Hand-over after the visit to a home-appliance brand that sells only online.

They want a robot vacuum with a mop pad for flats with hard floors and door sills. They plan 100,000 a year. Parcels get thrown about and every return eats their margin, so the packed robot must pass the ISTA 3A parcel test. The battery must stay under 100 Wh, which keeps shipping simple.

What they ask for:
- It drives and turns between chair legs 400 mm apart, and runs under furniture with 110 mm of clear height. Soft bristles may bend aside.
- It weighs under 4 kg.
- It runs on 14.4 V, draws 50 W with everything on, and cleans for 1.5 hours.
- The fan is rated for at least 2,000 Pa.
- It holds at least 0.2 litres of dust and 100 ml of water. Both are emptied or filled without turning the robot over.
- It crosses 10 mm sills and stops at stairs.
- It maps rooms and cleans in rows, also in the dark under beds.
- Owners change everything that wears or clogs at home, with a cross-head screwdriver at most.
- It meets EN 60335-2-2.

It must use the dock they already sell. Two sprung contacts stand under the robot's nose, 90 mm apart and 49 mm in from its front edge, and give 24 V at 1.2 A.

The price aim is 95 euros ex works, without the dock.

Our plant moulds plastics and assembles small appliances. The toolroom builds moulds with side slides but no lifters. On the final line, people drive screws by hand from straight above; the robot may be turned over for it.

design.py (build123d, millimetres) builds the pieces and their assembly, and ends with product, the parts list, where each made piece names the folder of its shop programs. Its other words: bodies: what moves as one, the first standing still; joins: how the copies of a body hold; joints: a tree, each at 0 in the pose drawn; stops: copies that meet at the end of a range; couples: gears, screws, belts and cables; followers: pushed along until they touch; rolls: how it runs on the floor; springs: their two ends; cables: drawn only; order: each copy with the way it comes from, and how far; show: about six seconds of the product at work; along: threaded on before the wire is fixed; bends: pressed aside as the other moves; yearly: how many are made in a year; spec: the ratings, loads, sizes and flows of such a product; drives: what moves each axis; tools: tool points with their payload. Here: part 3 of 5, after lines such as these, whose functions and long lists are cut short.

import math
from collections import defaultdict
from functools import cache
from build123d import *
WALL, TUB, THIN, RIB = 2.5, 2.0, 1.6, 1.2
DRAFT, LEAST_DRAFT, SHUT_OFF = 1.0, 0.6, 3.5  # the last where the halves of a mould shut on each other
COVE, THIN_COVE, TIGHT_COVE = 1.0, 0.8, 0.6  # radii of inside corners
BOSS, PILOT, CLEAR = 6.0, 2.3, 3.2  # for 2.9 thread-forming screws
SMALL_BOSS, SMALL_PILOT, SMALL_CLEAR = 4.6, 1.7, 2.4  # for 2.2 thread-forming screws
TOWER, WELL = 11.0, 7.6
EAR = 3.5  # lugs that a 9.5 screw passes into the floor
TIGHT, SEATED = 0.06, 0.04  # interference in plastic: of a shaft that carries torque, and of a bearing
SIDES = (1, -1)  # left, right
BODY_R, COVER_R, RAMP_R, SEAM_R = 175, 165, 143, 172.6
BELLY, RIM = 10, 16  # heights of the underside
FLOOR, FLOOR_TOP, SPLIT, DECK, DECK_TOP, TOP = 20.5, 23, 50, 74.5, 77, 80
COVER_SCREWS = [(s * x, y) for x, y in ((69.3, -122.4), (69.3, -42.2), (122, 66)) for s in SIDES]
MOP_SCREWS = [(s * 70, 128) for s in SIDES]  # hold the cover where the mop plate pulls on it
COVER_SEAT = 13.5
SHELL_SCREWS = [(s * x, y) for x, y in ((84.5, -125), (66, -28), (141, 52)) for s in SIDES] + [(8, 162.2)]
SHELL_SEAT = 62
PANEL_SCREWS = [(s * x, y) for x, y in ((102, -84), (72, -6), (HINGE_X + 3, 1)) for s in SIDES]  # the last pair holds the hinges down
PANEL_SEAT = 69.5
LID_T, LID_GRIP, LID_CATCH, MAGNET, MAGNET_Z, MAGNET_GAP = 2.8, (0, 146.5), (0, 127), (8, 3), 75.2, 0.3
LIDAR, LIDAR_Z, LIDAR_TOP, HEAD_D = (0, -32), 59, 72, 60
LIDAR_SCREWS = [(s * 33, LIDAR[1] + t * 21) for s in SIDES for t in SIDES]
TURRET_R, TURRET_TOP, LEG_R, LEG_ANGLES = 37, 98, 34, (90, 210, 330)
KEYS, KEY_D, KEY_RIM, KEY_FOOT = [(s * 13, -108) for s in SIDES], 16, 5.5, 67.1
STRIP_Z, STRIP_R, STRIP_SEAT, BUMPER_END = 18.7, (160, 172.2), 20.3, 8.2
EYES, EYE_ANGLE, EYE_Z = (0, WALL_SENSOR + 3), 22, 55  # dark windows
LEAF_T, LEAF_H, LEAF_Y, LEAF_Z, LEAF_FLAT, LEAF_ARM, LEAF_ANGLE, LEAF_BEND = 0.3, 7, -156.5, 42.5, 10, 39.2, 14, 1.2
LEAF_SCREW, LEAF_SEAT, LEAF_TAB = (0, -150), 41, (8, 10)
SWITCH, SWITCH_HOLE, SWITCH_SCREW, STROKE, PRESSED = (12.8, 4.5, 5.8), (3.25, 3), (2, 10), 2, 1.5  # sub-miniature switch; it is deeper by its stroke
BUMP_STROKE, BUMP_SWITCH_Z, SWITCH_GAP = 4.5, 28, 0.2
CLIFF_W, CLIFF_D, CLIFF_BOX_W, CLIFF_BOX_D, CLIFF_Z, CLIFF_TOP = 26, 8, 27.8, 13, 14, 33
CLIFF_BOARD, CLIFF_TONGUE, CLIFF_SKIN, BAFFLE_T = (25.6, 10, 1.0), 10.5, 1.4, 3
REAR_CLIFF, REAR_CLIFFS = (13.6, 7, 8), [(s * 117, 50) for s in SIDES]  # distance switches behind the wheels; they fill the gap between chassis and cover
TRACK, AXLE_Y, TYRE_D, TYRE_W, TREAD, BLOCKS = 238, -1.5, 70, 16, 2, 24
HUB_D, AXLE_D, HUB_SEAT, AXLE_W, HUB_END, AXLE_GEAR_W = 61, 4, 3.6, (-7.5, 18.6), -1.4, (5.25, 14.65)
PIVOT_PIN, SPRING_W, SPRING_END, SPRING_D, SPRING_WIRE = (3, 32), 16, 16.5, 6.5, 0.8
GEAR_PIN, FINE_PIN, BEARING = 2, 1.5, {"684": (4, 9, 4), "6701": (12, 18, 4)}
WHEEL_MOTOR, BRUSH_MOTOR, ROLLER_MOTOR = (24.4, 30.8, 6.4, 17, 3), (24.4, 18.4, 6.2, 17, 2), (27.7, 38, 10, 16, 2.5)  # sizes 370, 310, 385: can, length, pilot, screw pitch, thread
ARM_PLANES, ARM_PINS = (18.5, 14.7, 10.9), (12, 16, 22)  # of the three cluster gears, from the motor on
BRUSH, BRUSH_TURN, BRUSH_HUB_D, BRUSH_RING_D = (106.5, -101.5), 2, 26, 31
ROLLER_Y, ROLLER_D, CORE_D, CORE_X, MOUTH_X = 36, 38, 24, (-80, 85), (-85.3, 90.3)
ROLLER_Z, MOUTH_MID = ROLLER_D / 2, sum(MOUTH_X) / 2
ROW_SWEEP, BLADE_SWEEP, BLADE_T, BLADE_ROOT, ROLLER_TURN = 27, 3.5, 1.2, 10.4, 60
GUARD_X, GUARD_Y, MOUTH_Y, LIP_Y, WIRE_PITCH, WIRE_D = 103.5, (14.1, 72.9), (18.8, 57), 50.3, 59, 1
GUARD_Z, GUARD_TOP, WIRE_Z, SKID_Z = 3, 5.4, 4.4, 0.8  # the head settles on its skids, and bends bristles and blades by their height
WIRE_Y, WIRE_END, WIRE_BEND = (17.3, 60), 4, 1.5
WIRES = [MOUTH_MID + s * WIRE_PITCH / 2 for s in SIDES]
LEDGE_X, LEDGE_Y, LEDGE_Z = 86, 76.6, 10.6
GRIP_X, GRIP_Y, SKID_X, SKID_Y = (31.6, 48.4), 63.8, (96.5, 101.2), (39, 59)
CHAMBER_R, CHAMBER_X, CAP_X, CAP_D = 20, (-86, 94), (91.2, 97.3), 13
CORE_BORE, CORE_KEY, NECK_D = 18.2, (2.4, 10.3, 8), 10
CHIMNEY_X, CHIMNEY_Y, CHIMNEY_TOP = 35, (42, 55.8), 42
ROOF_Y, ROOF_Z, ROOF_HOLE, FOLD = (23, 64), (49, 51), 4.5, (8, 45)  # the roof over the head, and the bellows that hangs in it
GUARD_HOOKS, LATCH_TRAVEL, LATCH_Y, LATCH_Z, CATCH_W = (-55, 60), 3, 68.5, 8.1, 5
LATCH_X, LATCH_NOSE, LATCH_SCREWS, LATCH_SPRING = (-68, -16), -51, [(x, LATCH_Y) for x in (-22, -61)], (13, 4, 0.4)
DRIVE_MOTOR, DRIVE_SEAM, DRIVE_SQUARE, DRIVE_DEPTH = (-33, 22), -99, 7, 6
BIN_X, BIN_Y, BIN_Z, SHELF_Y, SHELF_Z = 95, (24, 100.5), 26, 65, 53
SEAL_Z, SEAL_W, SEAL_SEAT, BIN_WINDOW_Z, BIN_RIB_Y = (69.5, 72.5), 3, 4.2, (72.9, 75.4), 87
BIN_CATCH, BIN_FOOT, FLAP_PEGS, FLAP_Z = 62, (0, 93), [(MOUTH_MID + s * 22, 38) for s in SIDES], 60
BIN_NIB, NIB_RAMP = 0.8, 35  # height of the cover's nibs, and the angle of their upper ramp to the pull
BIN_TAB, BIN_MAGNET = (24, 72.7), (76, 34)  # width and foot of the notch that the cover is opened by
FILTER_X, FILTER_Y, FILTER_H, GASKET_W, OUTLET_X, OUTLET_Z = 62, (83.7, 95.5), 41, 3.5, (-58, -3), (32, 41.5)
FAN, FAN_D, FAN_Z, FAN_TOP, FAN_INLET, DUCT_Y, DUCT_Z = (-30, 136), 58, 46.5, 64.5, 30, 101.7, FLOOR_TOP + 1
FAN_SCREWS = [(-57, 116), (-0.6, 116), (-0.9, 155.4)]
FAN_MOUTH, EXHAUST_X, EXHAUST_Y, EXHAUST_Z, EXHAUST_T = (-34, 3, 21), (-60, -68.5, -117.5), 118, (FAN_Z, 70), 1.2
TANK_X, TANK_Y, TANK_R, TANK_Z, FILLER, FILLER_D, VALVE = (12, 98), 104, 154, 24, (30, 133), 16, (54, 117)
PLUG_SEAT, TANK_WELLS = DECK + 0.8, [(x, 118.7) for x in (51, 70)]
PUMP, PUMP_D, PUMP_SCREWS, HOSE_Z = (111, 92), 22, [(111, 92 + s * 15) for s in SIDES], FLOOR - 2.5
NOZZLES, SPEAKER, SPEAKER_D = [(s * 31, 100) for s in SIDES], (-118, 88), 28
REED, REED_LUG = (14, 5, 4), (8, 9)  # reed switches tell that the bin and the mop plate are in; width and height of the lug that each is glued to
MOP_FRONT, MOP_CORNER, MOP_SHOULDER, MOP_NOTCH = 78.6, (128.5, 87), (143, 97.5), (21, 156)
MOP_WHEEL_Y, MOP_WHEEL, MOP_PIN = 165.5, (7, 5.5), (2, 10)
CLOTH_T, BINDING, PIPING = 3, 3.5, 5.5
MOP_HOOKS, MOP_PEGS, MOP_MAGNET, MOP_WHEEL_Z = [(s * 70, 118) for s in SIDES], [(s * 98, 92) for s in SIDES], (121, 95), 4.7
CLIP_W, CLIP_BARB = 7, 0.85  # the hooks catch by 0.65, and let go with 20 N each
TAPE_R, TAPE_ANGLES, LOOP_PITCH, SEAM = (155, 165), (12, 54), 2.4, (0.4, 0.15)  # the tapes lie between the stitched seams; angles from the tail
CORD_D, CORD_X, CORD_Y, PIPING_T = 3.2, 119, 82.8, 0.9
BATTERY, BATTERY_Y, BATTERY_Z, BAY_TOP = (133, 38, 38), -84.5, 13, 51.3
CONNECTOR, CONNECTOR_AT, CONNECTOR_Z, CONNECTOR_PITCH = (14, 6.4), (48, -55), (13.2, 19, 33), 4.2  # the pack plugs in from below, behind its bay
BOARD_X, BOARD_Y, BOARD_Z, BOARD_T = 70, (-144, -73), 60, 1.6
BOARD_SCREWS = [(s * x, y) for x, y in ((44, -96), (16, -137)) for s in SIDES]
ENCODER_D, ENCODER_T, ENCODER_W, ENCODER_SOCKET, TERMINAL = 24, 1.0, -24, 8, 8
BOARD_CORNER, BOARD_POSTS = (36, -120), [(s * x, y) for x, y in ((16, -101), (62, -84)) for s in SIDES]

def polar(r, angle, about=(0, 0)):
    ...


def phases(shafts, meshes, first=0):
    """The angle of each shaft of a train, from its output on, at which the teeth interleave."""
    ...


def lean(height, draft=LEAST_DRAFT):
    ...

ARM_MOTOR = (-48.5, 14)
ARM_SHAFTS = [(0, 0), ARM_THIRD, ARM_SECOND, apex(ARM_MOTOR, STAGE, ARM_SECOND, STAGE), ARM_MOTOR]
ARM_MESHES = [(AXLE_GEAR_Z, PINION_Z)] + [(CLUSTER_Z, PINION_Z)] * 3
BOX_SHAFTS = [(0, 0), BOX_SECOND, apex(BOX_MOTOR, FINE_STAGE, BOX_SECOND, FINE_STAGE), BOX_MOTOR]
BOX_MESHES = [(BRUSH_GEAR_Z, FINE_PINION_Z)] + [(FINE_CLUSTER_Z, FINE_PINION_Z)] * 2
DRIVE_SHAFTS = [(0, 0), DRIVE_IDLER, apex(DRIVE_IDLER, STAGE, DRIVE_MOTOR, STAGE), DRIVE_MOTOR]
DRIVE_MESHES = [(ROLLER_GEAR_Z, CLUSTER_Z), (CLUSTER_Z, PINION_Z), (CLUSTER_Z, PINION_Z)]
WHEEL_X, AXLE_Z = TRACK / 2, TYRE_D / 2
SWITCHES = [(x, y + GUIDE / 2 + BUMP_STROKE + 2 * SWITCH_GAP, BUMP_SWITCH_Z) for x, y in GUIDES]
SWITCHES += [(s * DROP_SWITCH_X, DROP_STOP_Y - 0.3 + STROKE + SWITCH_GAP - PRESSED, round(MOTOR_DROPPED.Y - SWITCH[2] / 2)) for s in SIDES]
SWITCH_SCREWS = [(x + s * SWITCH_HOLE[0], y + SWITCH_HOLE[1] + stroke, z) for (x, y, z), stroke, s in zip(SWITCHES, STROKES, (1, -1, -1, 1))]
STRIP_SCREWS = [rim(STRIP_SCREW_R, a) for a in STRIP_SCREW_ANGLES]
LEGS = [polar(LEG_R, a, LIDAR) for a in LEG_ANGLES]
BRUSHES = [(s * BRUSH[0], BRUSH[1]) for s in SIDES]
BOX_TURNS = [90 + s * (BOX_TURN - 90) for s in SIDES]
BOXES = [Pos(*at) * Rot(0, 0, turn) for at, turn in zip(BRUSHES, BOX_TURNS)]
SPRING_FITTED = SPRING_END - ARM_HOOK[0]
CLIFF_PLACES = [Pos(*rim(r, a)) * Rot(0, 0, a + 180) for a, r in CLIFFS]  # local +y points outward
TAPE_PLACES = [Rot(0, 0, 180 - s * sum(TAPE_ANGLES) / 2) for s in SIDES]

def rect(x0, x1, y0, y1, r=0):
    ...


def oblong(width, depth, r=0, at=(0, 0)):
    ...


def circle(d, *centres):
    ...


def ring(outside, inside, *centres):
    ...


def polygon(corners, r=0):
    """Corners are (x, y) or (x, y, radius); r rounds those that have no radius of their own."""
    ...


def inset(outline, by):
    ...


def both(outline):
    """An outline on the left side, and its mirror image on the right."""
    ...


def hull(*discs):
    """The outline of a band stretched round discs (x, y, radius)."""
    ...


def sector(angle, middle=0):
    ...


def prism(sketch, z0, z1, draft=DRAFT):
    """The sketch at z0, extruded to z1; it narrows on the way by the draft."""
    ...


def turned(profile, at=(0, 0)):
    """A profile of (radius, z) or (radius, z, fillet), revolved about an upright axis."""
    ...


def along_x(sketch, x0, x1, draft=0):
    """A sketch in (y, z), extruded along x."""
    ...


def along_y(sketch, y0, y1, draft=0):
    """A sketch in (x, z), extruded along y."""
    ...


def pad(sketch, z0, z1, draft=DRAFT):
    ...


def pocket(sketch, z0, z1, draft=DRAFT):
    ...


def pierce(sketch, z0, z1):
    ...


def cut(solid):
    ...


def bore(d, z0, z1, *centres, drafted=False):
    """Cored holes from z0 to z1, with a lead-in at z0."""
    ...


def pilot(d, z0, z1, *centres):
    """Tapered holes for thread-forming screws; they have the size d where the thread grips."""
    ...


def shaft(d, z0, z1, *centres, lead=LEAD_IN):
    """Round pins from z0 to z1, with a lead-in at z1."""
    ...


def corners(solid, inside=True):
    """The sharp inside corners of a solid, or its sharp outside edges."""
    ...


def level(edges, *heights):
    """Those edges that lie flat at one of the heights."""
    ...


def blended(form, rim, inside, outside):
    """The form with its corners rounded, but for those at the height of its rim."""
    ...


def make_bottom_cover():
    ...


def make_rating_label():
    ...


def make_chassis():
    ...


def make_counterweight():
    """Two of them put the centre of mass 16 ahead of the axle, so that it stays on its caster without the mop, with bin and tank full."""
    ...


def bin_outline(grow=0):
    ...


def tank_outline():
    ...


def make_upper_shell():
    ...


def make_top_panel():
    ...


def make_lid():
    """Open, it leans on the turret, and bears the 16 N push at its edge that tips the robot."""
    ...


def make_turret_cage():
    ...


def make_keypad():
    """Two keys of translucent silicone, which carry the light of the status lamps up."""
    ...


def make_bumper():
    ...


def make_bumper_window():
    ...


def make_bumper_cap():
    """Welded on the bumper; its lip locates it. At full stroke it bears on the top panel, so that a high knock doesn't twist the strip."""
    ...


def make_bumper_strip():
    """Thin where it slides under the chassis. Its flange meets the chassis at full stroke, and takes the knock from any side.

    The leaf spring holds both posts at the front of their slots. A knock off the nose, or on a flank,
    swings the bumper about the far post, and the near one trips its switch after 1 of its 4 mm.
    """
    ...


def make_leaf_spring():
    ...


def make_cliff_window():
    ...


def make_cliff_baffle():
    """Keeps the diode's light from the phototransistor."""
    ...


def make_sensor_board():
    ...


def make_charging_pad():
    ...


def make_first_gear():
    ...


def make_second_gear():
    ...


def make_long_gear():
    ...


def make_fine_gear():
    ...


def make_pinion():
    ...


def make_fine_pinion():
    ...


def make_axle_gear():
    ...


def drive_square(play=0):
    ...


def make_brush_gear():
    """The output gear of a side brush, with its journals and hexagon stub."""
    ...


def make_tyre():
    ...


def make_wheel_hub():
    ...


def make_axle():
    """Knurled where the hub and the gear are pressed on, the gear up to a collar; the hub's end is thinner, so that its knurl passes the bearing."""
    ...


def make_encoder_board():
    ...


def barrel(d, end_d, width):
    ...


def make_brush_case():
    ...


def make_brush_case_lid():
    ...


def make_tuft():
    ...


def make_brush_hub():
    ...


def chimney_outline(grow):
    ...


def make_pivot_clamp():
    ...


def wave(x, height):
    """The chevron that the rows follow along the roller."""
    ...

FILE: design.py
def blade_outline(gap=0):
    x0, x1, half = CORE_X[0] + 2 - gap, CORE_X[1] - 2 + gap, BLADE_T / 2 + gap
    with BuildSketch() as sketch:
        with BuildLine():
            front = ThreePointArc((x0, BLADE_SWEEP - half), (MOUTH_MID, -BLADE_SWEEP - half), (x1, BLADE_SWEEP - half))
            back = ThreePointArc((x0, BLADE_SWEEP + half), (MOUTH_MID, -BLADE_SWEEP + half), (x1, BLADE_SWEEP + half))
            Line(front @ 0, back @ 0)
            Line(front @ 1, back @ 1)
        make_face()
    return sketch.sketch


def core_bore(s):
    """The driven end has two keyways."""
    end, (wide, reach, deep) = CORE_X[s > 0], CORE_KEY
    room = along_x(circle(CORE_BORE), end, MOUTH_MID + s, LEAST_DRAFT)
    return room if s > 0 else room + along_x(oblong(2 * reach + 0.3, wide + 0.1), end, end + deep + 0.5, LEAST_DRAFT)


def make_roller_core():
    """A tube along x, with a groove for a blade above and below."""
    with BuildPart() as core:
        add(along_x(circle(CORE_D), *CORE_X))
        for s in SIDES:
            cut(core_bore(s))
        for turn in (0, 180):
            cut(Rot(turn, 0, 0) * prism(blade_outline(0.03), -BLADE_ROOT, -CORE_D, 0))
    return core.part


def wire_gaps():
    return [along_x(ring(60, CORE_D + 2.4), x - 1.5, x + 1.5) for x in WIRES]


def make_roller_blade():
    with BuildPart() as blade:
        pad(blade_outline(), -BLADE_ROOT, -ROLLER_D, 0)
        add(along_x(circle(ROLLER_D), *CORE_X), mode=Mode.INTERSECT)
        cut(wire_gaps())
    return blade.part


def make_bristle_row():
    with BuildPart() as row:
        for k in range(13):
            x = CORE_X[0] + 0.5 + (CORE_X[1] - CORE_X[0] - 1) * k / 12
            with BuildSketch(Plane.YZ.offset(x)):
                add(Rot(0, 0, -wave(x, ROW_SWEEP)) * polygon([(-1.6, -10.5), (1.6, -10.5), (4.6, -20), (-4.6, -20)]))
        loft()
        add(along_x(ring(ROLLER_D, CORE_D + 0.04), *CORE_X), mode=Mode.INTERSECT)
        cut(wire_gaps())
    return row.part


def roller_end():
    """A cup that is pressed into the core; z = 0 is the core's end."""
    r, deep = (CORE_BORE + 0.09) / 2, CORE_KEY[2]
    add(turned([(0, 1.4), (CORE_D / 2 - 1.5, 1.4), (CORE_D / 2 - 1.5, 0), (r, 0), (r - lean(deep), -deep), (7.6, -deep), (7.4, -0.2), (0, -0.2)]))


def make_roller_drive_end():
    """At 0.2 N m each flat of its square bears 22 N, on 6 x 2."""
    neck, tip = (CORE_X[0] - CHAMBER_X[0] + w for w in (-0.3, DRIVE_DEPTH))
    with BuildPart() as end:
        roller_end()
        pad(both(rect(8, CORE_KEY[1], -CORE_KEY[0] / 2, CORE_KEY[0] / 2)), 0, -CORE_KEY[2], LEAST_DRAFT)
        pad(circle(NECK_D), 1.4, neck)
        pad(Rot(0, 0, ROLLER_TURN) * drive_square(), neck, tip - 0.5, LEAST_DRAFT)
        pad(Rot(0, 0, ROLLER_TURN) * drive_square(-2 * lean(tip - 0.5 - neck)), tip - 0.5, tip, 30)
        pocket(circle(6), -0.2, neck - 1.8)
        pocket(circle(3.2), neck - 1.8, tip - 1.8)
    return end.part


def make_roller_idle_end():
    neck = CAP_X[0] - CORE_X[1]
    with BuildPart() as end:
        roller_end()
        pad(circle(NECK_D), 1.4, neck - 0.6)
        pad(circle(5.6), neck - 0.6, neck + 0.4, 0)
        pad(circle(7), -0.2, -1.2)
        bore(AXLE_D - TIGHT, neck + 0.4, 0.3)
    return end.part


def make_end_cap():
    """Holds the idle bearing; its foot stands on the guard. z runs along the roller."""
    length, r = CAP_X[1] - CAP_X[0], CAP_D / 2
    with BuildPart() as cap:
        pad(circle(CAP_D), 0, length, LEAST_DRAFT)
        pad(rect(-r, r, GUARD_TOP - ROLLER_Z, 0), 0, length, LEAST_DRAFT)
        pocket(rect(-r + THIN, r - THIN, GUARD_TOP - ROLLER_Z + THIN, 0) - circle(CAP_D - 0.6), 0, length - 1.4)
        bore(BEARING["684"][1] + 0.4, 0, 1.5, drafted=True)
        pierce(circle(BEARING["684"][1] - SEATED), 0, 0.4 + BEARING["684"][2])
        pierce(circle(6.6), 0, length - 1.4)
    return cap.part


def make_guard():
    (front, back), y = GUARD_Y, LATCH_Y
    skirt, plate = ROLLER_Y - CHAMBER_R + 0.15, rect(-GUARD_X, GUARD_X, front, back, 1)
    with BuildPart() as guard:
        pad(plate, GUARD_Z, GUARD_TOP, 0)
        # the front bar slopes up between the two cheeks, but for a nose in front of each wire
        slope = polygon([(front - 1, GUARD_Z), (MOUTH_Y[0] - 0.6, GUARD_Z), (front - 1, GUARD_Z + 1.6)])
        for x0, x1 in zip((MOUTH_X[0] - 1, *(x + 1.8 for x in reversed(WIRES))), (*(x - 1.8 for x in reversed(WIRES)), MOUTH_X[1] + 1)):
            cut(along_x(slope, x0, x1))
        cut(along_x(polygon([(front - 1, GUARD_Z), (front + 1, GUARD_Z), (front - 1, GUARD_Z + 1.6)]), -GUARD_X, GUARD_X))
        skid = polygon([(SKID_Y[0], GUARD_Z), (SKID_Y[0] + 4, SKID_Z, 3), (SKID_Y[1] - 4, SKID_Z, 3), (SKID_Y[1], GUARD_Z)])
        add(along_x(skid, -GUARD_X, GUARD_X) & prism(both(rect(*SKID_X, *SKID_Y)), GUARD_Z, 0))
        pad(both(rect(LEDGE_X + 0.4, GUARD_X, 50, back) - rect(0, GUARD_X - THIN, 0, back - THIN)) & plate, GUARD_TOP, BELLY + 1)
        pad(rect(CAP_X[1] + 0.15, CAP_X[1] + 2, ROLLER_Y - 5, ROLLER_Y + 5), GUARD_TOP, 12)
        pierce(rect(*MOUTH_X, MOUTH_Y[0], LIP_Y + 3.6, 0.5), 0, GUARD_TOP)
        pierce(rect(*MOUTH_X, LIP_Y, MOUTH_Y[1]), 0, GUARD_Z + 0.4)
        # a notch for the latch, a recess for a fingertip
        pierce(rect(-GRIP_X[1], -GRIP_X[0], GRIP_Y, back + 1, 0.5), 0, GUARD_TOP)
        pad(rect(GRIP_X[0] - 1.4, GRIP_X[1] + 1.4, GRIP_Y - 1.4, back), GUARD_TOP, GUARD_TOP + 3)
        pocket(rect(*GRIP_X, GRIP_Y, back + 1, 0.5), GUARD_Z, GUARD_TOP + 1.4)
        # two hooks at the front, lugs that keep them engaged, and the catch for the latch
        for x in GUARD_HOOKS:
            pad(oblong(10, THIN, at=(x, ROLLER_Y + CHAMBER_R + 0.15 - THIN / 2)), GUARD_TOP, GUARD_TOP + 2)
            add(along_x(polygon([(skirt, GUARD_TOP), (skirt + 1.3, GUARD_TOP), (skirt + 1.1, 12.6), (skirt + 0.2, 12.6), (skirt - 0.85, 10.8), (skirt - 0.85, 10.5), (skirt, 10.5)]), x - 5, x + 5))
        x = LATCH_NOSE - 0.3
        add(along_y(polygon([(x - 2.4, GUARD_TOP), (x, GUARD_TOP), (x, LEDGE_Z - 0.1), (x + 2.2, LEDGE_Z - 0.1), (x + 2.2, LEDGE_Z + 0.4), (x, LEDGE_Z + 2.8), (x - 2.2, LEDGE_Z + 2.8)]), y - CATCH_W / 2, y + CATCH_W / 2))
        for x in WIRES:
            cut(Pos(x, 0, WIRE_Z) * make_guard_wire())
    return guard.part


def make_guard_wire():
    with BuildPart() as wire:
        with BuildLine() as path:
            FilletPolyline((WIRE_END, WIRE_Y[0]), (0, WIRE_Y[0]), (0, WIRE_Y[1]), (WIRE_END, WIRE_Y[1]), radius=WIRE_BEND)
        with BuildSketch(Plane(path.line @ 0, z_dir=path.line % 0)):
            Circle(WIRE_D / 2)
        sweep()
    return wire.part


LIP_SECTION = [(MOUTH_Y[1] - 0.1, GUARD_Z + 0.4), (LIP_Y + 3.4, GUARD_Z + 0.4), (LIP_Y, 1), (LIP_Y, 0.3), (LIP_Y + 3.8, 2.2), (MOUTH_Y[1] - 0.1, 2.2)]


def make_scraper_lip():
    with BuildPart() as lip:
        add(along_x(polygon(LIP_SECTION), MOUTH_X[0] + 0.6, MOUTH_X[1] - 0.6))
    return lip.part


def make_latch():
    """Slides on two posts; the guard's catch comes up through the window between them, and hangs on its nose."""
    (end, tail), nose, y, top, keel = LATCH_X, LATCH_NOSE, LATCH_Y, LEDGE_Z - 0.2, LATCH_Z - 1.5
    window, half, spring_z = nose - LATCH_TRAVEL - 3, CATCH_W / 2 + 0.4, LEDGE_Z - 2.2
    with BuildPart() as latch:
        pad(rect(end, tail, y - 4.8, y + 5.9), top, LATCH_Z, 0)
        pad(rect(window - 0.6, -GRIP_X[0] - LATCH_TRAVEL, y - 4.7, y + 5.8), LATCH_Z, keel, 0)
        cut(along_y(polygon([(window, top), (nose, top), (nose, top - 0.6), (nose + 2.4, LATCH_Z), (nose + 2.4, keel), (window - 0.6, keel), (window - 0.6, LATCH_Z), (window, LATCH_Z)]), y - half, y + half))
        pad(rect(-37.5, -GRIP_X[0] - LATCH_TRAVEL - 0.2, y - 4.3, y + 4.5, 0.5), keel, GUARD_Z + 0.4)
        for x, _ in LATCH_SCREWS:
            pierce(hull((x, y, 1.85), (x - LATCH_TRAVEL, y, 1.85)), LATCH_Z, top)
        # seat and spigot of the spring
        pad(rect(tail - 1.6, tail, y - 2.2, y + 2.2), LATCH_Z, GUARD_TOP + 0.6, 0)
        pad(rect(tail, tail + 2.5, y - 1, y + 1), spring_z - 1, spring_z + 1, 0)
    return latch.part


def make_suction_duct():
    """A bellows of soft rubber, 30 Shore A. Its collar is glued on the housing's outlet; its neck is buttoned into the roof of the chassis.

    The fold gives 3 down and 6 up as the head floats, with 0.4 N a mm; the lip stays with the roof, and presses on the bin.
    """
    collar, neck, (under, over), (crest, waist), top, lip = THIN - 0.35, ROOF_HOLE - 1.1, ROOF_Z, FOLD, CHIMNEY_TOP, SHELF_Z + 0.4
    # how far each face stands off the outlet, and at what height
    outside = [(collar + 1, top - 1.7), (collar + 1, top - 0.8), (crest, waist - 0.3), (crest, waist + 0.3), (neck + 1, under - 1.1), (neck + 1, over + 0.1), (neck + 3.2, lip)]
    inside = [(collar, top - 1.7), (collar, top - 0.35), (crest - 1.2, waist), (neck, under - 1.5), (neck, over + 0.5), (neck + 1.8, lip)]
    with BuildPart() as duct:
        for sections, mode in ((outside, Mode.ADD), (inside, Mode.SUBTRACT)):
            for off, z in sections:
                with BuildSketch(Plane.XY.offset(z)):
                    add(chimney_outline(off))
            loft(ruled=True, mode=mode)
        pad(chimney_outline(collar + 0.9) - chimney_outline(collar), top - 1, top, 0)
        pad(chimney_outline(collar + 0.9) - chimney_outline(0), top, top + 0.9, 0)
        pad(chimney_outline(ROOF_HOLE + 2.5) - chimney_outline(neck + 0.5), under - 1, under, 0)
        pad(chimney_outline(ROOF_HOLE + 0.9) - chimney_outline(neck + 0.8), over, over + 0.9, 0)
    return duct.part


# ---------------------------------------------------------------- bin, fan duct and water


def bin_form(wall):
    """The outside of the bin, or with a wall the room in it. Its front half is a shelf over the brush head."""
    body = prism(bin_outline(-wall), DECK_TOP + wall / 10, BIN_Z + wall)
    return blended(body - prism(rect(-120, 120, 0, SHELF_Y + wall), BIN_Z - 1, SHELF_Z + wall), DECK_TOP + wall / 10, COVE + wall, COVE + TUB - wall)


def tab_notch():
    return prism(oblong(BIN_TAB[0], 8, at=(0, BIN_Y[0])), DECK_TOP, BIN_TAB[1], SHUT_OFF)


def make_bin():
    floor, back, rib = BIN_Z + TUB, BIN_Y[1] - 2, BIN_RIB_Y + THIN + 0.1
    with BuildPart() as tub:
        add(bin_form(0))
        cut(bin_form(TUB))
        # inlet stack, with pegs for its flap
        pad(chimney_outline(1.8) + rect(MOUTH_MID - 28, MOUTH_MID + 28, FLAP_PEGS[0][1] - 1.8, CHIMNEY_Y[0]), SHELF_Z + 1, FLAP_Z)
        fillet(level(corners(tub.part), SHELF_Z + TUB), COVE)
        pocket(chimney_outline(0), SHELF_Z, FLAP_Z)
        shaft(3.1, FLAP_Z, FLAP_Z + 2.5, *FLAP_PEGS)
        # guides that press the filter on its gasket; they and two ribs in front carry the cover
        guide = rect(FILTER_X + 0.2, FILTER_X + 2.4, FILTER_Y[0] - 2.4, back + 0.9) + rect(FILTER_X - 3, FILTER_X + 2.4, FILTER_Y[0] - 2.4, FILTER_Y[0])
        pad(both(guide), floor - 0.5, SEAL_Z[0], LEAST_DRAFT)
        fillet(corners(tub.part).filter_by(lambda edge: abs(edge.center().X) > FILTER_X + 1.5 and edge.length > 2 * TUB), THIN_COVE)  # the filter sits in their other corners
        pad(both(rect(FILTER_X + 0.4, FILTER_X + 2.2, BIN_Y[0] + 1, BIN_Y[0] + 7)), SHELF_Z + 1, SEAL_Z[0], LEAST_DRAFT)
        # two wedges behind a rib of the chassis draw the outlet onto its gasket, which the rounded heel rides over
        for s in SIDES:
            add(along_x(polygon([(rib, BIN_Z), (rib, BIN_Z - 1), (rib + 1.5, FLOOR_TOP + 0.2), (rib + 2.3, FLOOR_TOP + 0.2), (rib + 2.4, BIN_Z)]), s * 30, s * 70))
        pad(circle(5, BIN_FOOT), BIN_Z, FLOOR_TOP + 0.2)
        pitch = (OUTLET_X[1] - OUTLET_X[0] + TUB) / 4
        cut(along_y(Sketch() + [rect(OUTLET_X[0] + k * pitch, OUTLET_X[0] + (k + 1) * pitch - TUB, *OUTLET_Z, 1) for k in range(4)], back - 1.5, back + 5))
        # a cup for the magnet, a notch for a thumbnail under the cover's tab, and windows for the cover's catches
        pad(circle(MAGNET[0] + 3.2, BIN_MAGNET), SHELF_Z + 1, SHELF_Z + MAGNET[1] + THIN)
        pierce(circle(MAGNET[0] + 0.1, BIN_MAGNET), SHELF_Z, SHELF_Z + MAGNET[1])
        cut(tab_notch())
        for s in SIDES:
            cut(along_x(rect(BIN_CATCH - 6.5, BIN_CATCH + 6.5, *BIN_WINDOW_Z), s * (BIN_X - 3), s * (BIN_X + 1)))
    return tub.part


def make_bin_cover():
    edge, low, skirt = BIN_X - TUB - 0.2, BIN_WINDOW_Z[0], SEAL_SEAT + 1.5
    high = DECK + (BIN_NIB + 0.1) / math.tan(math.radians(NIB_RAMP))
    inside, wells = BIN_X - skirt, [(s * 22, 68) for s in SIDES]
    with BuildPart() as cover:
        pad(bin_outline(edge - BIN_X), DECK, DECK_TOP, LEAST_DRAFT)
        pad(bin_outline(edge - BIN_X), DECK, SEAL_Z[1], LEAST_DRAFT)
        pad(bin_outline(-SEAL_SEAT), SEAL_Z[1], SEAL_Z[0], LEAST_DRAFT)
        pocket(rect(-inside, inside, BIN_Y[0] + skirt, BIN_Y[1] - skirt, COVE + 0.2), SEAL_Z[0], DECK, LEAST_DRAFT)
        # two finger wells to lift the bin by, and a tab to open it by
        with Locations(*wells):
            add(blended(prism(oblong(28, 20, 8), DECK, DECK - 10), DECK, COVE, COVE + TUB))
            cut(blended(prism(oblong(24, 16, 6), DECK_TOP, DECK - 8), DECK_TOP, COVE, COVE))
        fillet(level(corners(cover.part), DECK), COVE)
        pad(rect(1 - BIN_TAB[0] / 2, BIN_TAB[0] / 2 - 1, BIN_Y[0], BIN_Y[0] + 4), DECK, DECK_TOP, LEAST_DRAFT)
        # two nibs, ramped both ways, click into the bin above the seal
        for s in SIDES:
            add(along_y(polygon([(s * (edge - 0.1), high), (s * (edge + BIN_NIB), DECK), (s * (edge - 0.1), low)]), BIN_CATCH - 6, BIN_CATCH + 6))
        # two sleeves keep the flap on its pegs
        pad(circle(7, *FLAP_PEGS), DECK, FLAP_Z + 0.5)
        bore(3.4, FLAP_Z + 0.5, DECK, *FLAP_PEGS)
    return cover.part


def make_bin_seal():
    """Closed-cell foam round the cover's skirt, squeezed by 30% against the wall of the bin."""
    with BuildPart() as seal:
        pad(bin_outline(SEAL_W - SEAL_SEAT) - bin_outline(-SEAL_SEAT), 0, SEAL_Z[1] - SEAL_Z[0], 0)
    return seal.part


def make_bin_flap():
    with BuildPart() as flap:
        pad(oblong(2 * CHIMNEY_X + 3, CHIMNEY_Y[1] + 1.5 - 33, 3, (0, (CHIMNEY_Y[1] + 1.5 + 33) / 2)), 0, 0.5, 0)
        pierce(circle(2.7, *((x - MOUTH_MID, y) for x, y in FLAP_PEGS)), 0, 1)  # stretched over the pegs
    return flap.part


def duct_outline(wall=0):
    x0, x1 = OUTLET_X[0] - 6 + wall, OUTLET_X[1] + 6 - wall
    return polygon([(x0, DUCT_Y + wall, 2.8 - wall), (x1, DUCT_Y + wall, 2.8 - wall), (x1, 159 - wall), (-32, 163.5 - wall), (x0, 141 - wall / 2)], 6 - wall)


def make_fan_duct():
    top = FAN_Z - 1.5
    with BuildPart() as duct:
        pad(duct_outline(), DUCT_Z, top, LEAST_DRAFT)
        cut(blended(prism(duct_outline(THIN), DUCT_Z, top - THIN, LEAST_DRAFT), DUCT_Z, THIN_COVE, THIN_COVE))
        # the bosses stand proud at both ends, and set the squeeze of the gaskets
        pad(circle(BOSS + 0.2, *FAN_SCREWS), top - 1, FLOOR_TOP, LEAST_DRAFT)
        pad(circle(BOSS, *FAN_SCREWS), top, FAN_Z, 0)
        pilot(PILOT, FAN_Z, FAN_Z - 10, *FAN_SCREWS)
        pilot(PILOT, FLOOR_TOP, FLOOR_TOP + 10, *FAN_SCREWS)
        pierce(circle(FAN_INLET, FAN), top - 3, top)
        cut(along_y(rect(*OUTLET_X, *OUTLET_Z, 1), DUCT_Y - 1, DUCT_Y + 3))
    return duct.part


def make_outlet_gasket():
    width, height = OUTLET_X[1] - OUTLET_X[0], OUTLET_Z[1] - OUTLET_Z[0]
    with BuildPart() as gasket:
        pad(oblong(width + 2 * GASKET_W, height + 2 * GASKET_W, 3) - oblong(width, height, 1), 0, 3, 0)
    return gasket.part


def make_filter_gasket():
    with BuildPart() as gasket:
        pad(oblong(2 * FILTER_X, FILTER_H, 1) - oblong(2 * (FILTER_X - GASKET_W), FILTER_H - 2 * GASKET_W, 0.5), 0, 3, 0)
    return gasket.part


def make_duct_gasket():
    with BuildPart() as gasket:
        pad(duct_outline(-1.5) - duct_outline(2.1) - circle(BOSS + 0.2, *FAN_SCREWS), 0, 1.5, 0)
    return gasket.part


def make_fan_gasket():
    with BuildPart() as gasket:
        pad(ring(FAN_INLET + 16, FAN_INLET), 0, 2, 0)
    return gasket.part


def exhaust_form(wall):
    """The outside of the exhaust duct, or with a wall the room in it: a collar on the blower, and a chamber behind the slots."""
    (start, chamber, end), (foot, top), grow = EXHAUST_X, EXHAUST_Z, EXHAUST_T - wall
    front, back = (FAN[1] + y for y in FAN_MOUTH[1:])
    collar = prism(rect(start + wall, chamber - 2, front - grow, back + grow), foot - grow, FAN_TOP + grow, 0)
    outline = polygon([(chamber + EXHAUST_T, front - EXHAUST_T), (chamber + EXHAUST_T, 180), (end, 180), (end, EXHAUST_Y), (chamber - 6, front - EXHAUST_T)])
    return collar + prism(inset(outline, wall) if wall else outline, foot - grow, top + grow, 0)


def make_exhaust_duct():
    """Leads all of the blower's air to the slots; its rim presses on the shell."""
    with BuildPart() as duct:
        add(exhaust_form(0))
        cut(exhaust_form(EXHAUST_T))
        add(prism(circle(2 * (BODY_R - WALL) - 0.4), FAN_Z - 2, DECK, 0), mode=Mode.INTERSECT)
    return duct.part


def make_tank():
    with BuildPart() as tank:
        add(blended(prism(tank_outline(), DECK, TANK_Z), DECK, COVE, COVE + TUB))
        cut(blended(prism(inset(tank_outline(), TUB), DECK, TANK_Z + TUB), DECK, COVE, COVE))
        pierce(circle(8, VALVE), TANK_Z, TANK_Z + 3)
    return tank.part


def plug_outline(grow=0):
    """The filler plug's flange, with the tab that it is pulled by."""
    r = FILLER_D / 2
    return circle(FILLER_D + 5 + 2 * grow) + hull((0, -r, 4 + grow), (0, -r - 6 - grow, 3 + grow))


def make_tank_top():
    """The plug lies sunk, so that the lid leaves its vent free; finger and thumb pinch the wall between the two wells."""
    with BuildPart() as top:
        pad(tank_outline(), DECK, DECK + TUB, 0)
        with Locations(*TANK_WELLS):
            add(blended(prism(oblong(17.6, 22, 7), DECK, DECK - 12), DECK, COVE, COVE + TUB))
        fillet(corners(top.part), TIGHT_COVE)
        pad(inset(tank_outline(), TUB + 0.15) - inset(tank_outline(), TUB + 1.35), DECK, DECK - 2, 0)
        with Locations(FILLER):
            pad(plug_outline(3), DECK, PLUG_SEAT - TUB, 0)
            pierce(plug_outline(1.4), PLUG_SEAT, DECK + TUB)
        pad(circle(FILLER_D + 3.2, FILLER), DECK, PLUG_SEAT - 5)
        bore(FILLER_D, PLUG_SEAT, PLUG_SEAT - 5, FILLER, drafted=True)
        with Locations(*TANK_WELLS):
            cut(blended(prism(oblong(14, 18.4, 5.2), DECK + TUB, DECK - 10), DECK + TUB, COVE, COVE))
    return top.part


def make_tank_plug():
    r = FILLER_D / 2
    with BuildPart() as plug:
        add(turned([(0, 1), (r + 2.5, 1), (r + 2.5, 0), (r + 0.25, 0), (r + 0.25, -3.6), (r - 0.5, -4.4), (r - 1.6, -4.4), (r - 1.5, -0.4), (0, -0.4)]))
        pad(plug_outline(), 0, 1, 0)
        pierce(circle(0.6), -1, 1)
    return plug.part


# ---------------------------------------------------------------- mop


@cache
def cloth_outline(border=0):
    """The cloth, inside a border."""
    (cx, cy), (sx, sy), (nx, ny), b = MOP_CORNER, MOP_SHOULDER, MOP_NOTCH, border
    front = MOP_FRONT + (PIPING if border else 0)
    edge = polygon([(cx - 2 - b, front - 3), (cx + 2 - b, cy + b / 2, 6), (sx + 1 - b * 1.4, sy + b / 3), (sx - b, 190), (b - sx, 190), (b * 1.4 - sx - 1, sy + b / 3), (b - cx - 2, cy + b / 2, 6), (b + 2 - cx, front - 3)])
    notch = polygon([(0, ny - 10.5 - b * 1.5, 13.5 + b), (nx + 13 + b * 1.3, 190), (-nx - 13 - b * 1.3, 190)])
    with BuildSketch() as sketch:
        add(edge & circle(2 * (BODY_R + 1.2 - b)) & rect(-150, 150, front, 190))
        add(notch, mode=Mode.SUBTRACT)
        fillet(sketch.vertices().group_by(Axis.Y)[-1], 12 - b)
        fillet(sketch.vertices().group_by(Axis.X)[0] + sketch.vertices().group_by(Axis.X)[-1], 6.5 - b)
    return sketch.sketch


def tape_outline(grow=0):
    """A strip along the rim, in the middle of the nose."""
    (inner, outer), span = TAPE_R, TAPE_ANGLES[1] - TAPE_ANGLES[0]
    return ring(2 * (outer + grow), 2 * (inner - grow)) & sector(span + grow * 0.7)


def make_mop_cloth():
    """The floor presses it with 5 N, since the wheel springs carry only 19 N of the robot's 34, and the caster 10."""
    wide, deep = SEAM
    with BuildPart() as cloth:
        pad(cloth_outline(BINDING), 0, CLOTH_T, 0)
        # rows of loops, and the seams that hold its two tapes
        rows = [oblong(300, wide, at=(0, MOP_FRONT + PIPING + LOOP_PITCH * k)) for k in range(1, 36)]
        pierce(Sketch() + rows, 0, deep)
        with Locations(*TAPE_PLACES):
            pierce(tape_outline() - tape_outline(-wide), 0, deep)
    return cloth.part


def make_mop_binding():
    with BuildPart() as binding:
        pad((cloth_outline() - cloth_outline(BINDING)) & rect(-150, 150, MOP_FRONT + PIPING, 190), 0.3, CLOTH_T, 0)
    return binding.part


def make_mop_piping():
    """It wraps over the front of the plate; its cord lies in a trough there, and the belly shuts it in."""
    front, top, r = MOP_FRONT, BELLY - 0.1, CORD_D / 2 - 0.05
    wrap = polygon([(front, CLOTH_T), (front, top, 0.8), (CORD_Y, top), (CORD_Y, top - PIPING_T), (front + PIPING_T, top - PIPING_T), (front + PIPING_T, CLOTH_T)])
    with BuildPart() as piping:
        pad(cloth_outline() & rect(-150, 150, front, front + PIPING), 0.6, CLOTH_T, 0)
        add(along_x(wrap + circle(2 * r, (CORD_Y, top - r - 0.1)), -CORD_X, CORD_X))
        stitches = [oblong(1.6, SEAM[0], at=(LOOP_PITCH * 1.25 * k, front + PIPING - 1.4)) for k in range(-41, 42)]
        pierce(Sketch() + stitches, 0.6, 0.6 + SEAM[1])
    return piping.part


def clip_taper(x, y):
    """A hook of the mop plate narrows toward its tip, like the steel that forms its barb."""
    half = CLIP_W / 2 + lean(BELLY - CLOTH_T, SHUT_OFF)
    return prism(rect(x - half, x + half, y - 3, y + 2.3), CLOTH_T, BELLY + 8, SHUT_OFF)


def make_mop_plate():
    face, top, (d, width), (pin, length) = CLOTH_T, BELLY, MOP_WHEEL, MOP_PIN
    (cx, cy), (sx, sy) = MOP_CORNER, MOP_SHOULDER
    outline = polygon([(cx - 4, MOP_FRONT + 1, 2), (sx, sy + 4), (sx, 190), (-sx, 190), (-sx, sy + 4), (4 - cx, MOP_FRONT + 1, 2)]) & circle(2 * BODY_R)
    with BuildPart() as plate:
        pad(outline, top, face)
        pocket(inset(outline, THIN), top, face + WALL)
        # a trough for the cord of the cloth; its rear wall and the ribs bear on the belly
        back = CORD_Y + CORD_D / 2
        pierce(rect(-CORD_X - 1, CORD_X + 1, MOP_FRONT, CORD_Y), top - PIPING_T - 0.1, top)
        ribs = both(rect(14, 14 + THIN, back, 173.2) + rect(88, 88 + THIN, back, 149.2)) + rect(-133, 133, 110, 110 + THIN) + rect(-127.5, 127.5, back, back + THIN)
        pad(ribs, face + 1, top, LEAST_DRAFT)
        pad(circle(MAGNET[0] + 2.8, MOP_MAGNET), face + 1, top - 1.5, 0)
        pierce(circle(MAGNET[0] + 0.1, MOP_MAGNET), face + WALL, top)
        # cups that catch the drips and lead them to the cloth
        pad(ring(13, 10.4, *NOZZLES), face + 1, top - 2, 0)
        pierce(circle(3, *NOZZLES), face, top)
        pad(circle(5.4, *MOP_PEGS), face + 1, top)
        shaft(4, top, top + 3.5, *MOP_PEGS, lead=0.6)
        for x, y in MOP_HOOKS:
            catch, tip = BELLY + WALL + 0.05, y + 0.7 + CLIP_BARB
            barb = [(y + 0.7, catch - 0.2), (tip, catch - 0.2 + CLIP_BARB), (tip, catch + 0.9), (y + 0.4, catch + 2.9)]  # its 45 degree back lets go when the plate is pulled
            add(along_x(polygon([(y - 0.65, face + 1), (y + 0.7, face + 1), *barb, (y - 0.3, catch + 2.9)]), x - CLIP_W, x + CLIP_W) & clip_taper(x, y))
            pierce(rect(x - CLIP_W / 2 - 0.6, x + CLIP_W / 2 + 0.6, y + 0.7, y + 3), face, face + WALL)
        with Locations(*TAPE_PLACES):
            pierce(tape_outline(0.3), face, face + 0.8)
        # frame for the roller, with notches that its pin snaps into; the roller clears the floor, and meets only sills and the dock
        with Locations((0, MOP_WHEEL_Y)):
            pad(oblong(9.4, 11.4, 1) + oblong(length + 2.6, 4.4, 0.6), face, MOP_WHEEL_Z - 2.4, 0)
            pad(oblong(length + 2.6, 4.4, 0.6), face + 1, MOP_WHEEL_Z + 2.5, 0)
            pierce(oblong(width + 0.5, d + 1.2, 0.6), 0, top)
            pierce(oblong(length + 0.3, pin - 0.3), 0, MOP_WHEEL_Z)
        cut(along_x(circle(pin + 0.05, (MOP_WHEEL_Y, MOP_WHEEL_Z)), -length / 2 - 0.15, length / 2 + 0.15))
    return plate.part


def make_mop_roller():
    d, width = MOP_WHEEL
    with BuildPart() as roller:
        add(barrel(d, d - 1.8, width))
        pierce(circle(MOP_PIN[0] + 0.2), -width, width)
    return roller.part


# ---------------------------------------------------------------- main board


def board_outline():
    (front, back), (x, y) = BOARD_Y, BOARD_CORNER
    return [(-BOARD_X, back), (-BOARD_X, y), (-x, front), (x, front), (BOARD_X, y), (BOARD_X, back)]


def make_main_board():
    with BuildPart() as board:
        pad(polygon(board_outline()), 0, BOARD_T, 0)
        pierce(circle(SMALL_CLEAR, *BOARD_SCREWS), 0, BOARD_T)
    return board.part


# ---------------------------------------------------------------- bought parts


@cache
def make_screw(d, length, head, high, tip):
    """A pan head screw with a cross recess."""
    with BuildPart() as screw:
        add(turned([(0, -length), (tip[0] / 2, -length), (d / 2, tip[1] - length), (d / 2, 0), (head / 2, 0), (head / 2, high, high * 0.45), (0, high)]))
        for turn in (0, 90):
            cut(Rot(0, 0, turn) * along_y(polygon([(-head * 0.3, high), (-head * 0.1, high * 0.4), (head * 0.1, high * 0.4), (head * 0.3, high)]), -head * 0.07, head * 0.07))
    return screw.part


def make_tapping_screw(d, length):
    return make_screw(d, length, round(1.9 * d, 1), round(0.83 * d, 2), (0.2 * d, 0.8 * d))


def make_machine_screw(d, length):
    head, high = {2: (4, 1.6), 2.5: (5, 2.1), 3: (5.6, 2.4)}[d]  # ISO 7045
    return make_screw(d, length, head, high, (0.76 * d, 0.12 * d))


def make_dowel(d, length):
    with BuildPart() as dowel:
        pad(circle(d), 0, length, 0)
        chamfer(dowel.edges().filter_by(GeomType.CIRCLE), d / 10)
    return dowel.part


def make_ring(outside, inside, length):
    with BuildPart() as tube:
        pad(ring(outside, inside), 0, length, 0)
    return tube.part


def make_disc_magnet():
    with BuildPart() as magnet:
        pad(circle(MAGNET[0]), 0, MAGNET[1], 0)
    return magnet.part


def make_bearing(size):
    inside, outside, width = BEARING[size]
    race = inside + 0.32 * (outside - inside)
    return make_ring(race, inside, width), make_ring(outside, race + 0.1, width)


def make_suspension_spring():
    """Its hooks lie round the arm's tower and the case's post."""
    return make_ring(SPRING_D, SPRING_D - 2 * SPRING_WIRE, SPRING_FITTED)


def make_latch_spring():
    length, d, wire = LATCH_SPRING
    return make_ring(d, d - 2 * wire, length)


def make_e_clip():
    with BuildPart() as clip:
        pad(ring(9, 4) - polygon([(0, 0), (5, -4), (5, 4)]), 0, 0.7, 0)  # DIN 6799, for a 4 mm groove
    return clip.part


def motor_holes(motor, turn=0):
    return [polar(motor[3] / 2, turn + a) for a in (0, 180)]

def make_motor(motor):
    """A brushed motor's can; z = 0 is its front face."""
    d, length, pilot, _, thread = motor
    with BuildPart() as can:
        add(turned([(1.03, 1.5), (pilot / 2, 1.5), (pilot / 2, 0), (d / 2, 0, 0.8), (d / 2, -length, 0.5), (3, -length), (3, -length - 1), (1.03, -length - 1)]))
        pierce(circle(d - 8), -3.2, 3.2 - length)
        pierce(circle(thread, *motor_holes(motor)), 0, -3.2)
        pad(oblong(1.4, 0.4, 0, (0, TERMINAL)) + oblong(1.4, 0.4, 0, (0, -TERMINAL)), -length, -length - 1, 0)
    return can.part


def make_rotor(motor, nose, tail=0):
    d, length = motor[:2]
    with BuildPart() as rotor:
        shaft(2, -length - 1 - tail, nose, lead=0.2)
        pad(circle(d - 8.6), -3.3, 3.3 - length, 0)
    return rotor.part


def make_switch(stroke):
    """Its face is y = 0; the plunger stands out toward -y."""
    wide, deep, high = Vector(SWITCH) + (0, stroke, 0)
    with BuildPart() as switch:
        pad(rect(-wide / 2, wide / 2, 0, deep), 0, high, 0)
        pierce(both(circle(SWITCH_SCREW[0] + 0.1, (SWITCH_HOLE[0], SWITCH_HOLE[1] + stroke))), 0, high)
        pierce(rect(-1.5, 1.5, 0, 1), high / 2 - 0.7, high / 2 + 0.7)
        pierce(rect(-2.1, 2.1, 1, 2 + stroke), high / 2 - 1.3, high / 2 + 1.3)
        pad(both(rect(4.6, 5.5, deep, deep + 2.5)), high / 2 - 0.25, high / 2 + 0.25, 0)
    return switch.part


def make_plunger(stroke):
    middle = SWITCH[2] / 2
    with BuildPart() as plunger:
        pad(rect(-1.45, 1.45, -stroke - SWITCH_GAP, 1.5, 0.5), middle - 0.65, middle + 0.65, 0)
        pad(rect(-2.05, 2.05, 1, 2), middle - 1.25, middle + 1.25, 0)
    return plunger.part


def make_battery():
    long, wide, high = BATTERY
    with BuildPart() as pack:
        add(along_x(oblong(wide, high, 9.3, (0, high / 2)), -long / 2, long / 2))
        fillet(pack.edges().filter_by(Axis.X, reverse=True), 1.5)
    return pack.part


def make_battery_connector():
    """A panel socket that snaps into the floor of the chassis, with its mouth down."""
    (wide, deep), (_, mouth, top), floor = CONNECTOR, CONNECTOR_Z, FLOOR_TOP + 0.05
    with BuildPart() as connector:
        pad(oblong(wide, deep), mouth, top, 0)
        pad(oblong(wide + 3, deep + 2), mouth, FLOOR, 0)
        add(along_y(both(polygon([(wide / 2, floor), (wide / 2 + 0.8, floor), (wide / 2, floor + 4)])), -2, 2))
        pierce(both(rect(wide / 2 - 1.7, wide / 2 - 0.7, -deep, deep)), FLOOR + 0.1, top)
        pierce(oblong(wide - 4.6, deep - 2), mouth, mouth + 7)
    return connector.part


def make_battery_plug():
    """An angled plug on the pack's lead. It stands free under the floor, where two fingers reach its ends."""
    (wide, deep), (foot, mouth, _) = CONNECTOR, CONNECTOR_Z
    with BuildPart() as plug:
        pad(oblong(wide, deep, 0.6), foot, mouth, 0)
        pad(oblong(wide - 4.6, deep - 2), mouth, mouth + 7, 0)
    return plug.part


def make_reed():
    """Its blades lie along z, and only the field along them closes it; the lead leaves at the top."""
    with BuildPart() as reed:
        pad(oblong(*REED[1:], 0.6), 0, REED[0], 0)
    return reed.part


def make_rear_cliff():
    """A distance switch; z = 0 is its face, which looks down through two lenses."""
    with BuildPart() as sensor:
        pad(oblong(*REAR_CLIFF[:2]), 0, REAR_CLIFF[2], 0)
        pierce(circle(4.6, (-3.7, 0), (3.7, 0)), 0, 0.6)
    return sensor.part


def make_tank_valve():
    with BuildPart() as valve:
        add(turned([(1.3, -0.8), (5.5, -0.8), (5.5, 0), (4.15, 0), (4.15, TUB), (4.8, TUB), (4, TUB + 1.2), (1.3, TUB + 1.2)]))
    return valve.part


def make_lidar_base():
    """z = 0 is the underside of its ears; the belt and its motor lie in the bulge."""
    high, motor = LIDAR_TOP - LIDAR_Z, (44, 0)
    ears = [(x - LIDAR[0], y - LIDAR[1]) for x, y in LIDAR_SCREWS]
    with BuildPart() as base:
        pad(hull((0, 0, 32), (*motor, 12)), 0, high, 0)
        for ear in ears:
            pad(hull((*ear, 3.6), (ear[0] / 2, ear[1] / 2, 5)), 0, WALL, 0)
        pierce(circle(CLEAR, *ears), 0, WALL)
        pierce(circle(WELL, *ears), WALL, high)
        pad(circle(BRUSH_MOTOR[0], motor), 0, -12.5, 0)
        pad(oblong(10, 6, 0, (0, -26)), 0, -5, 0)
        pierce(circle(35.1), 3, high)
        pierce(circle(47.1), 3, 10.1)
    return base.part


def make_lidar_head():
    high, top = LIDAR_TOP - LIDAR_Z, TURRET_TOP - LIDAR_Z - 4
    with BuildPart() as head:
        add(turned([(0, 3.05), (23.5, 3.05), (23.5, 10.05), (17.5, 10.05), (17.5, high + 0.6), (HEAD_D / 2, high + 0.6), (HEAD_D / 2, top, 2), (0, top)]))
        for x, d in ((-9, 6), (9, 8)):  # laser and lens
            cut(along_y(circle(d, (x, top - 7)), -HEAD_D, -HEAD_D / 2 + 6))
    return head.part


def make_fan_housing():
    """A blower: inlet below, outlet toward -x, motor and driver on top. z = 0 is its underside."""
    high, (mouth, front, back) = FAN_TOP - FAN_Z, FAN_MOUTH
    ears = [(x - FAN[0], y - FAN[1]) for x, y in FAN_SCREWS]
    with BuildPart() as housing:
        pad(circle(FAN_D), 0, high, 0)
        fillet(housing.edges().group_by(Axis.Z)[-1], 2)
        pad(rect(mouth, 0, front, back), 0, high, 0)
        for ear in ears:
            pad(hull((*ear, 3.6), (ear[0] * 0.7, ear[1] * 0.7, 5)), 0, WALL, 0)
        pierce(circle(CLEAR, *ears), 0, WALL)
        pierce(circle(FAN_D - 3) + rect(mouth - 1, 0, front + 1.5, back - 1.5), 1.5, high - 1.5)
        pierce(circle(FAN_INLET - 2), 0, 2)
        pad(circle(28), high, high + 8, 0)
        pad(oblong(8, 10, 0, (-19, 0)), high, high + 5, 0)
        pierce(circle(3.06), high - 2, high + 2)
        pierce(circle(20.6), high + 1, high + 6.6)
    return housing.part


def make_fan_impeller():
    high = FAN_TOP - FAN_Z
    with BuildPart() as impeller:
        pad(circle(46), high - 3.6, high - 2.4, 0)
        with PolarLocations(0, 9):
            pad(polygon([(11, 0), (11.8, 0.5), (17.5, -6), (19.4, -12.2), (18.6, -12.4), (16.6, -6.3)]), 3.4, high - 3.6, 0)
        pad(ring(46, FAN_INLET - 2), 2.4, 3.4, 0)
        pad(circle(3), high - 3, high + 2, 0)
        pad(circle(20), high + 1.05, high + 6.55, 0)
    return impeller.part


def make_pump():
    """Its head hangs through the chassis; two barbs point toward -x. z = 0 is the underside of its ears."""
    ears = [(x - PUMP[0], y - PUMP[1]) for x, y in PUMP_SCREWS]
    z = HOSE_Z - FLOOR_TOP
    with BuildPart() as pump:
        pad(circle(PUMP_D), -6.8, 10, 0)
        pad(hull(*((*ear, 3.6) for ear in ears), (0, 0, 10)), 0, EAR, 0)
        pierce(circle(CLEAR, *ears), 0, EAR)
        pad(circle(15.5) & oblong(16, 12), 10, 30, 0)
        pad(both(oblong(0.5, 1.6, at=(5, 0))), 30, 32, 0)
        pierce(circle(15.1), -6, -1)
        pierce(circle(3.1), -1, 8)
        for s in SIDES:
            add(along_x(ring(3, 1.6, (s * 8.2, z)), -14, -5))
    return pump.part


def make_pump_rotor():
    with BuildPart() as rotor:
        pad(circle(3), -5.95, 7.9, 0)
        pad(circle(9) + circle(5.4, *(polar(4.7, 120 * k) for k in range(3))), -5.95, -1.05, 0)
    return rotor.part


def make_fitting(barbs):
    """A hose fitting whose stem points down from z = 0."""
    with BuildPart() as fitting:
        pad(oblong(5, 5, 0.5), -2.5, 2.5, 0)
        shaft(3, -2.5, -9.5)
        add(along_x(circle(3), -9 * (barbs - 1), 9))
        cut(along_x(circle(1.6), -9 * (barbs - 1) - 0.8, 9))
        pierce(circle(1.6), 0, -10)
    return fitting.part


def make_speaker():
    with BuildPart() as speaker:
        add(turned([(0, 1.6), (SPEAKER_D / 2 - 2, 0.6), (SPEAKER_D / 2 - 2, 0), (SPEAKER_D / 2, 0), (SPEAKER_D / 2, 2.6), (8, 3.6), (8, 6), (0, 6)]))
        pad(both(oblong(2, 2, at=(3, -10.5))), 2.6, 4, 0)
    return speaker.part


def make_filter():
    """Pleated paper in a tapered frame."""
    (front, back), top, half = FILTER_Y, FILTER_H, FILTER_X - GASKET_W
    with BuildPart() as cassette:
        add(along_x(polygon([(front, 0), (back, 0), (back + lean(top, DRAFT), top), (front - lean(top), top)]), -FILTER_X, FILTER_X))
        pierce(rect(-half, half, back - 3, back + 1), GASKET_W, top - GASKET_W)
        for s, face, fold in ((-1, front - 0.5, back - 4), (1, back - 3, front + 1)):
            pleats = [polygon([(x - 1.8, face), (x + 1.8, face), (x, fold)]) for x in range(-55 + s, 57, 4)]
            pierce(Sketch() + pleats, GASKET_W, top - GASKET_W)
    return cassette.part


def make_felt_washer():
    with BuildPart() as washer:
        pad(ring(15.6, NECK_D - 0.2), 0, 1, 0)
    return washer.part


def make_mop_tape():
    with BuildPart() as tape:
        pad(tape_outline(), 0, 0.8, 0)
    return tape.part


# ---------------------------------------------------------------- places

FLIP = Rot(180, 0, 0)
ARM_PHASES, DRIVE_PHASES = phases(ARM_SHAFTS, ARM_MESHES), phases(DRIVE_SHAFTS, DRIVE_MESHES)
BOX_PHASES = [phases(BOX_SHAFTS, BOX_MESHES, s * BRUSH_TURN - turn) for s, turn in zip(SIDES, BOX_TURNS)]


def arm_frame(s):
    return Pos(s * WHEEL_X, AXLE_Y, AXLE_Z) * Plane.YZ.location


def on_arm(s, at=(0, 0), w=0, turn=0):
    """On the arm of side s, with +z outward."""
    return arm_frame(s) * Pos(*at, s * w) * Rot(0, 0, turn) * (FLIP if s < 0 else Rot())


def on_drive(at=(0, 0), w=0, turn=0):
    """On the roller's gearbox, with +z along +x."""
    return Pos(CHAMBER_X[0], ROLLER_Y, ROLLER_Z) * Plane.YZ.location * Pos(*at, w) * Rot(0, 0, turn)


def on_roller(x):
    return on_drive(w=x - CHAMBER_X[0])


def on_box(k, shaft_number, z):
    return BOXES[k] * Pos(*BOX_SHAFTS[shaft_number], z) * Rot(0, 0, BOX_PHASES[k][shaft_number])


def on_brush(k):
    return Pos(*BRUSHES[k]) * Rot(0, 0, SIDES[k] * BRUSH_TURN)


def across(x, y, z):
    return Pos(x, y, z) * Plane.YZ.location


def from_above(places, z):
    return [Pos(*at, z) for at in places]


def from_below(places, z):
    return [Pos(*at, z) * FLIP for at in places]


if __name__ == "__main__":
    screw_long, screw_thin, screw_small = make_tapping_screw(2.9, 9.5), make_tapping_screw(2.2, 9.5), make_tapping_screw(2.2, 6.5)
    inner_684, outer_684 = make_bearing("684")
    inner_6701, outer_6701 = make_bearing("6701")
    cliff_window, sensor_board, contact, bumper_window = make_cliff_window(), make_sensor_board(), make_charging_pad(), make_bumper_window()
    baffle, lid_magnet, latch_washer = make_cliff_baffle(), make_disc_magnet(), make_ring(6, SMALL_CLEAR, 0.5)
    switch, plunger, bump_switch, bump_plunger = make_switch(STROKE), make_plunger(STROKE), make_switch(BUMP_STROKE), make_plunger(BUMP_STROKE)
    clamp, elbow, tape, felt = make_pivot_clamp(), make_fitting(1), make_mop_tape(), make_felt_washer()
    weight, reed, sensor_magnet, rear_cliff = make_counterweight(), make_reed(), make_disc_magnet(), make_rear_cliff()
    tyre, wheel_hub, axle, axle_gear, spring = make_tyre(), make_wheel_hub(), make_axle(), make_axle_gear(), make_suspension_spring()
    first_gear, second_gear, long_gear, motor_pinion = make_first_gear(), make_second_gear(), make_long_gear(), make_pinion()
    wheel_motor, wheel_rotor, encoder, magnet = make_motor(WHEEL_MOTOR), make_rotor(WHEEL_MOTOR, 13, 5), make_encoder_board(), make_ring(11, 2.04, 2)
    brush_case, brush_lid, brush_gear, fine_gear, fine_pinion = make_brush_case(), make_brush_case_lid(), make_brush_gear(), make_fine_gear(), make_fine_pinion()
    brush_motor, brush_rotor, brush_hub, bent_tuft = make_motor(BRUSH_MOTOR), make_rotor(BRUSH_MOTOR, 7.2), make_brush_hub(), make_tuft()
    bristles, blade, wire = make_bristle_row(), make_roller_blade(), make_guard_wire()
    pins = {length: make_dowel(GEAR_PIN, length) for length in (*ARM_PINS, 14)}
    pivot_pin, fine_pin = make_dowel(*PIVOT_PIN), make_dowel(FINE_PIN, 14)
    roller = Pos(0, ROLLER_Y, ROLLER_Z)
    arm_screw_holes = [polar(WHEEL_MOTOR[3] / 2, a, ARM_MOTOR) for a in (90, 270)]
    gasket_at = sum(OUTLET_X) / 2, DUCT_Y + lean(sum(OUTLET_Z) / 2 - DUCT_Z), sum(OUTLET_Z) / 2

    assembly = Compound(children=[
        Location() * make_chassis(),  # Chassis-1
        Location() * make_bottom_cover(),  # Bottom cover-1
        Pos(0, 0, BELLY) * make_rating_label(),  # Rating label-1
        *[place * screw_long for place in from_below(COVER_SCREWS + MOP_SCREWS, COVER_SEAT)],  # Cover screw
        Location() * make_upper_shell(),  # Upper shell-1
        *[place * screw_long for place in from_below(SHELL_SCREWS, SHELL_SEAT - WALL)],  # Shell screw
        Location() * make_top_panel(),  # Top panel-1
        *[place * screw_long for place in from_below(PANEL_SCREWS, PANEL_SEAT - WALL)],  # Panel screw
        Location() * make_lid(),  # Lid-1
        *[Pos(*LID_CATCH, z) * lid_magnet for z in (MAGNET_Z + MAGNET_GAP, MAGNET_Z - MAGNET[1])],  # Lid magnet
        Pos(*LIDAR) * make_turret_cage(),  # Turret cage-1
        *[place * screw_thin for place in from_below(LEGS, DECK)],  # Cage screw
        Pos(0, KEYS[0][1]) * make_keypad(),  # Keypad-1
        Location() * make_bumper(),  # Bumper-1
        Location() * make_bumper_cap(),  # Bumper cap-1
        Location() * make_bumper_strip(),  # Bumper strip-1
        *[Rot(0, 0, angle) * bumper_window for angle in EYES],  # Bumper window
        *[place * screw_small for place in from_below(STRIP_SCREWS, STRIP_SEAT)],  # Strip screw
        Pos(0, LEAF_Y, LEAF_Z) * make_leaf_spring(),  # Leaf spring-1
        Pos(*LEAF_SCREW, LEAF_SEAT + LEAF_T) * screw_small,  # Leaf screw-1
        *[Pos(*at) * bump_switch for at in SWITCHES[:2]],  # Bump switch
        *[Pos(*at) * bump_plunger for at in SWITCHES[:2]],  # Bump plunger
        *[Pos(*at) * switch for at in SWITCHES[2:]],  # Switch
        *[Pos(*at) * plunger for at in SWITCHES[2:]],  # Switch plunger
        *[Pos(x, y, z + SWITCH[2]) * make_tapping_screw(*SWITCH_SCREW) for x, y, z in SWITCH_SCREWS],  # Switch screw
        *[place * cliff_window for place in CLIFF_PLACES],  # Cliff window
        *[place * across(-BAFFLE_T / 2, 0, 0) * baffle for place in CLIFF_PLACES],  # Cliff baffle
        *[place * Pos(0, (CLIFF_BOX_D + 0.3) / 2, CLIFF_TOP) * Rot(0, 180, 0) * sensor_board for place in CLIFF_PLACES],  # Sensor board
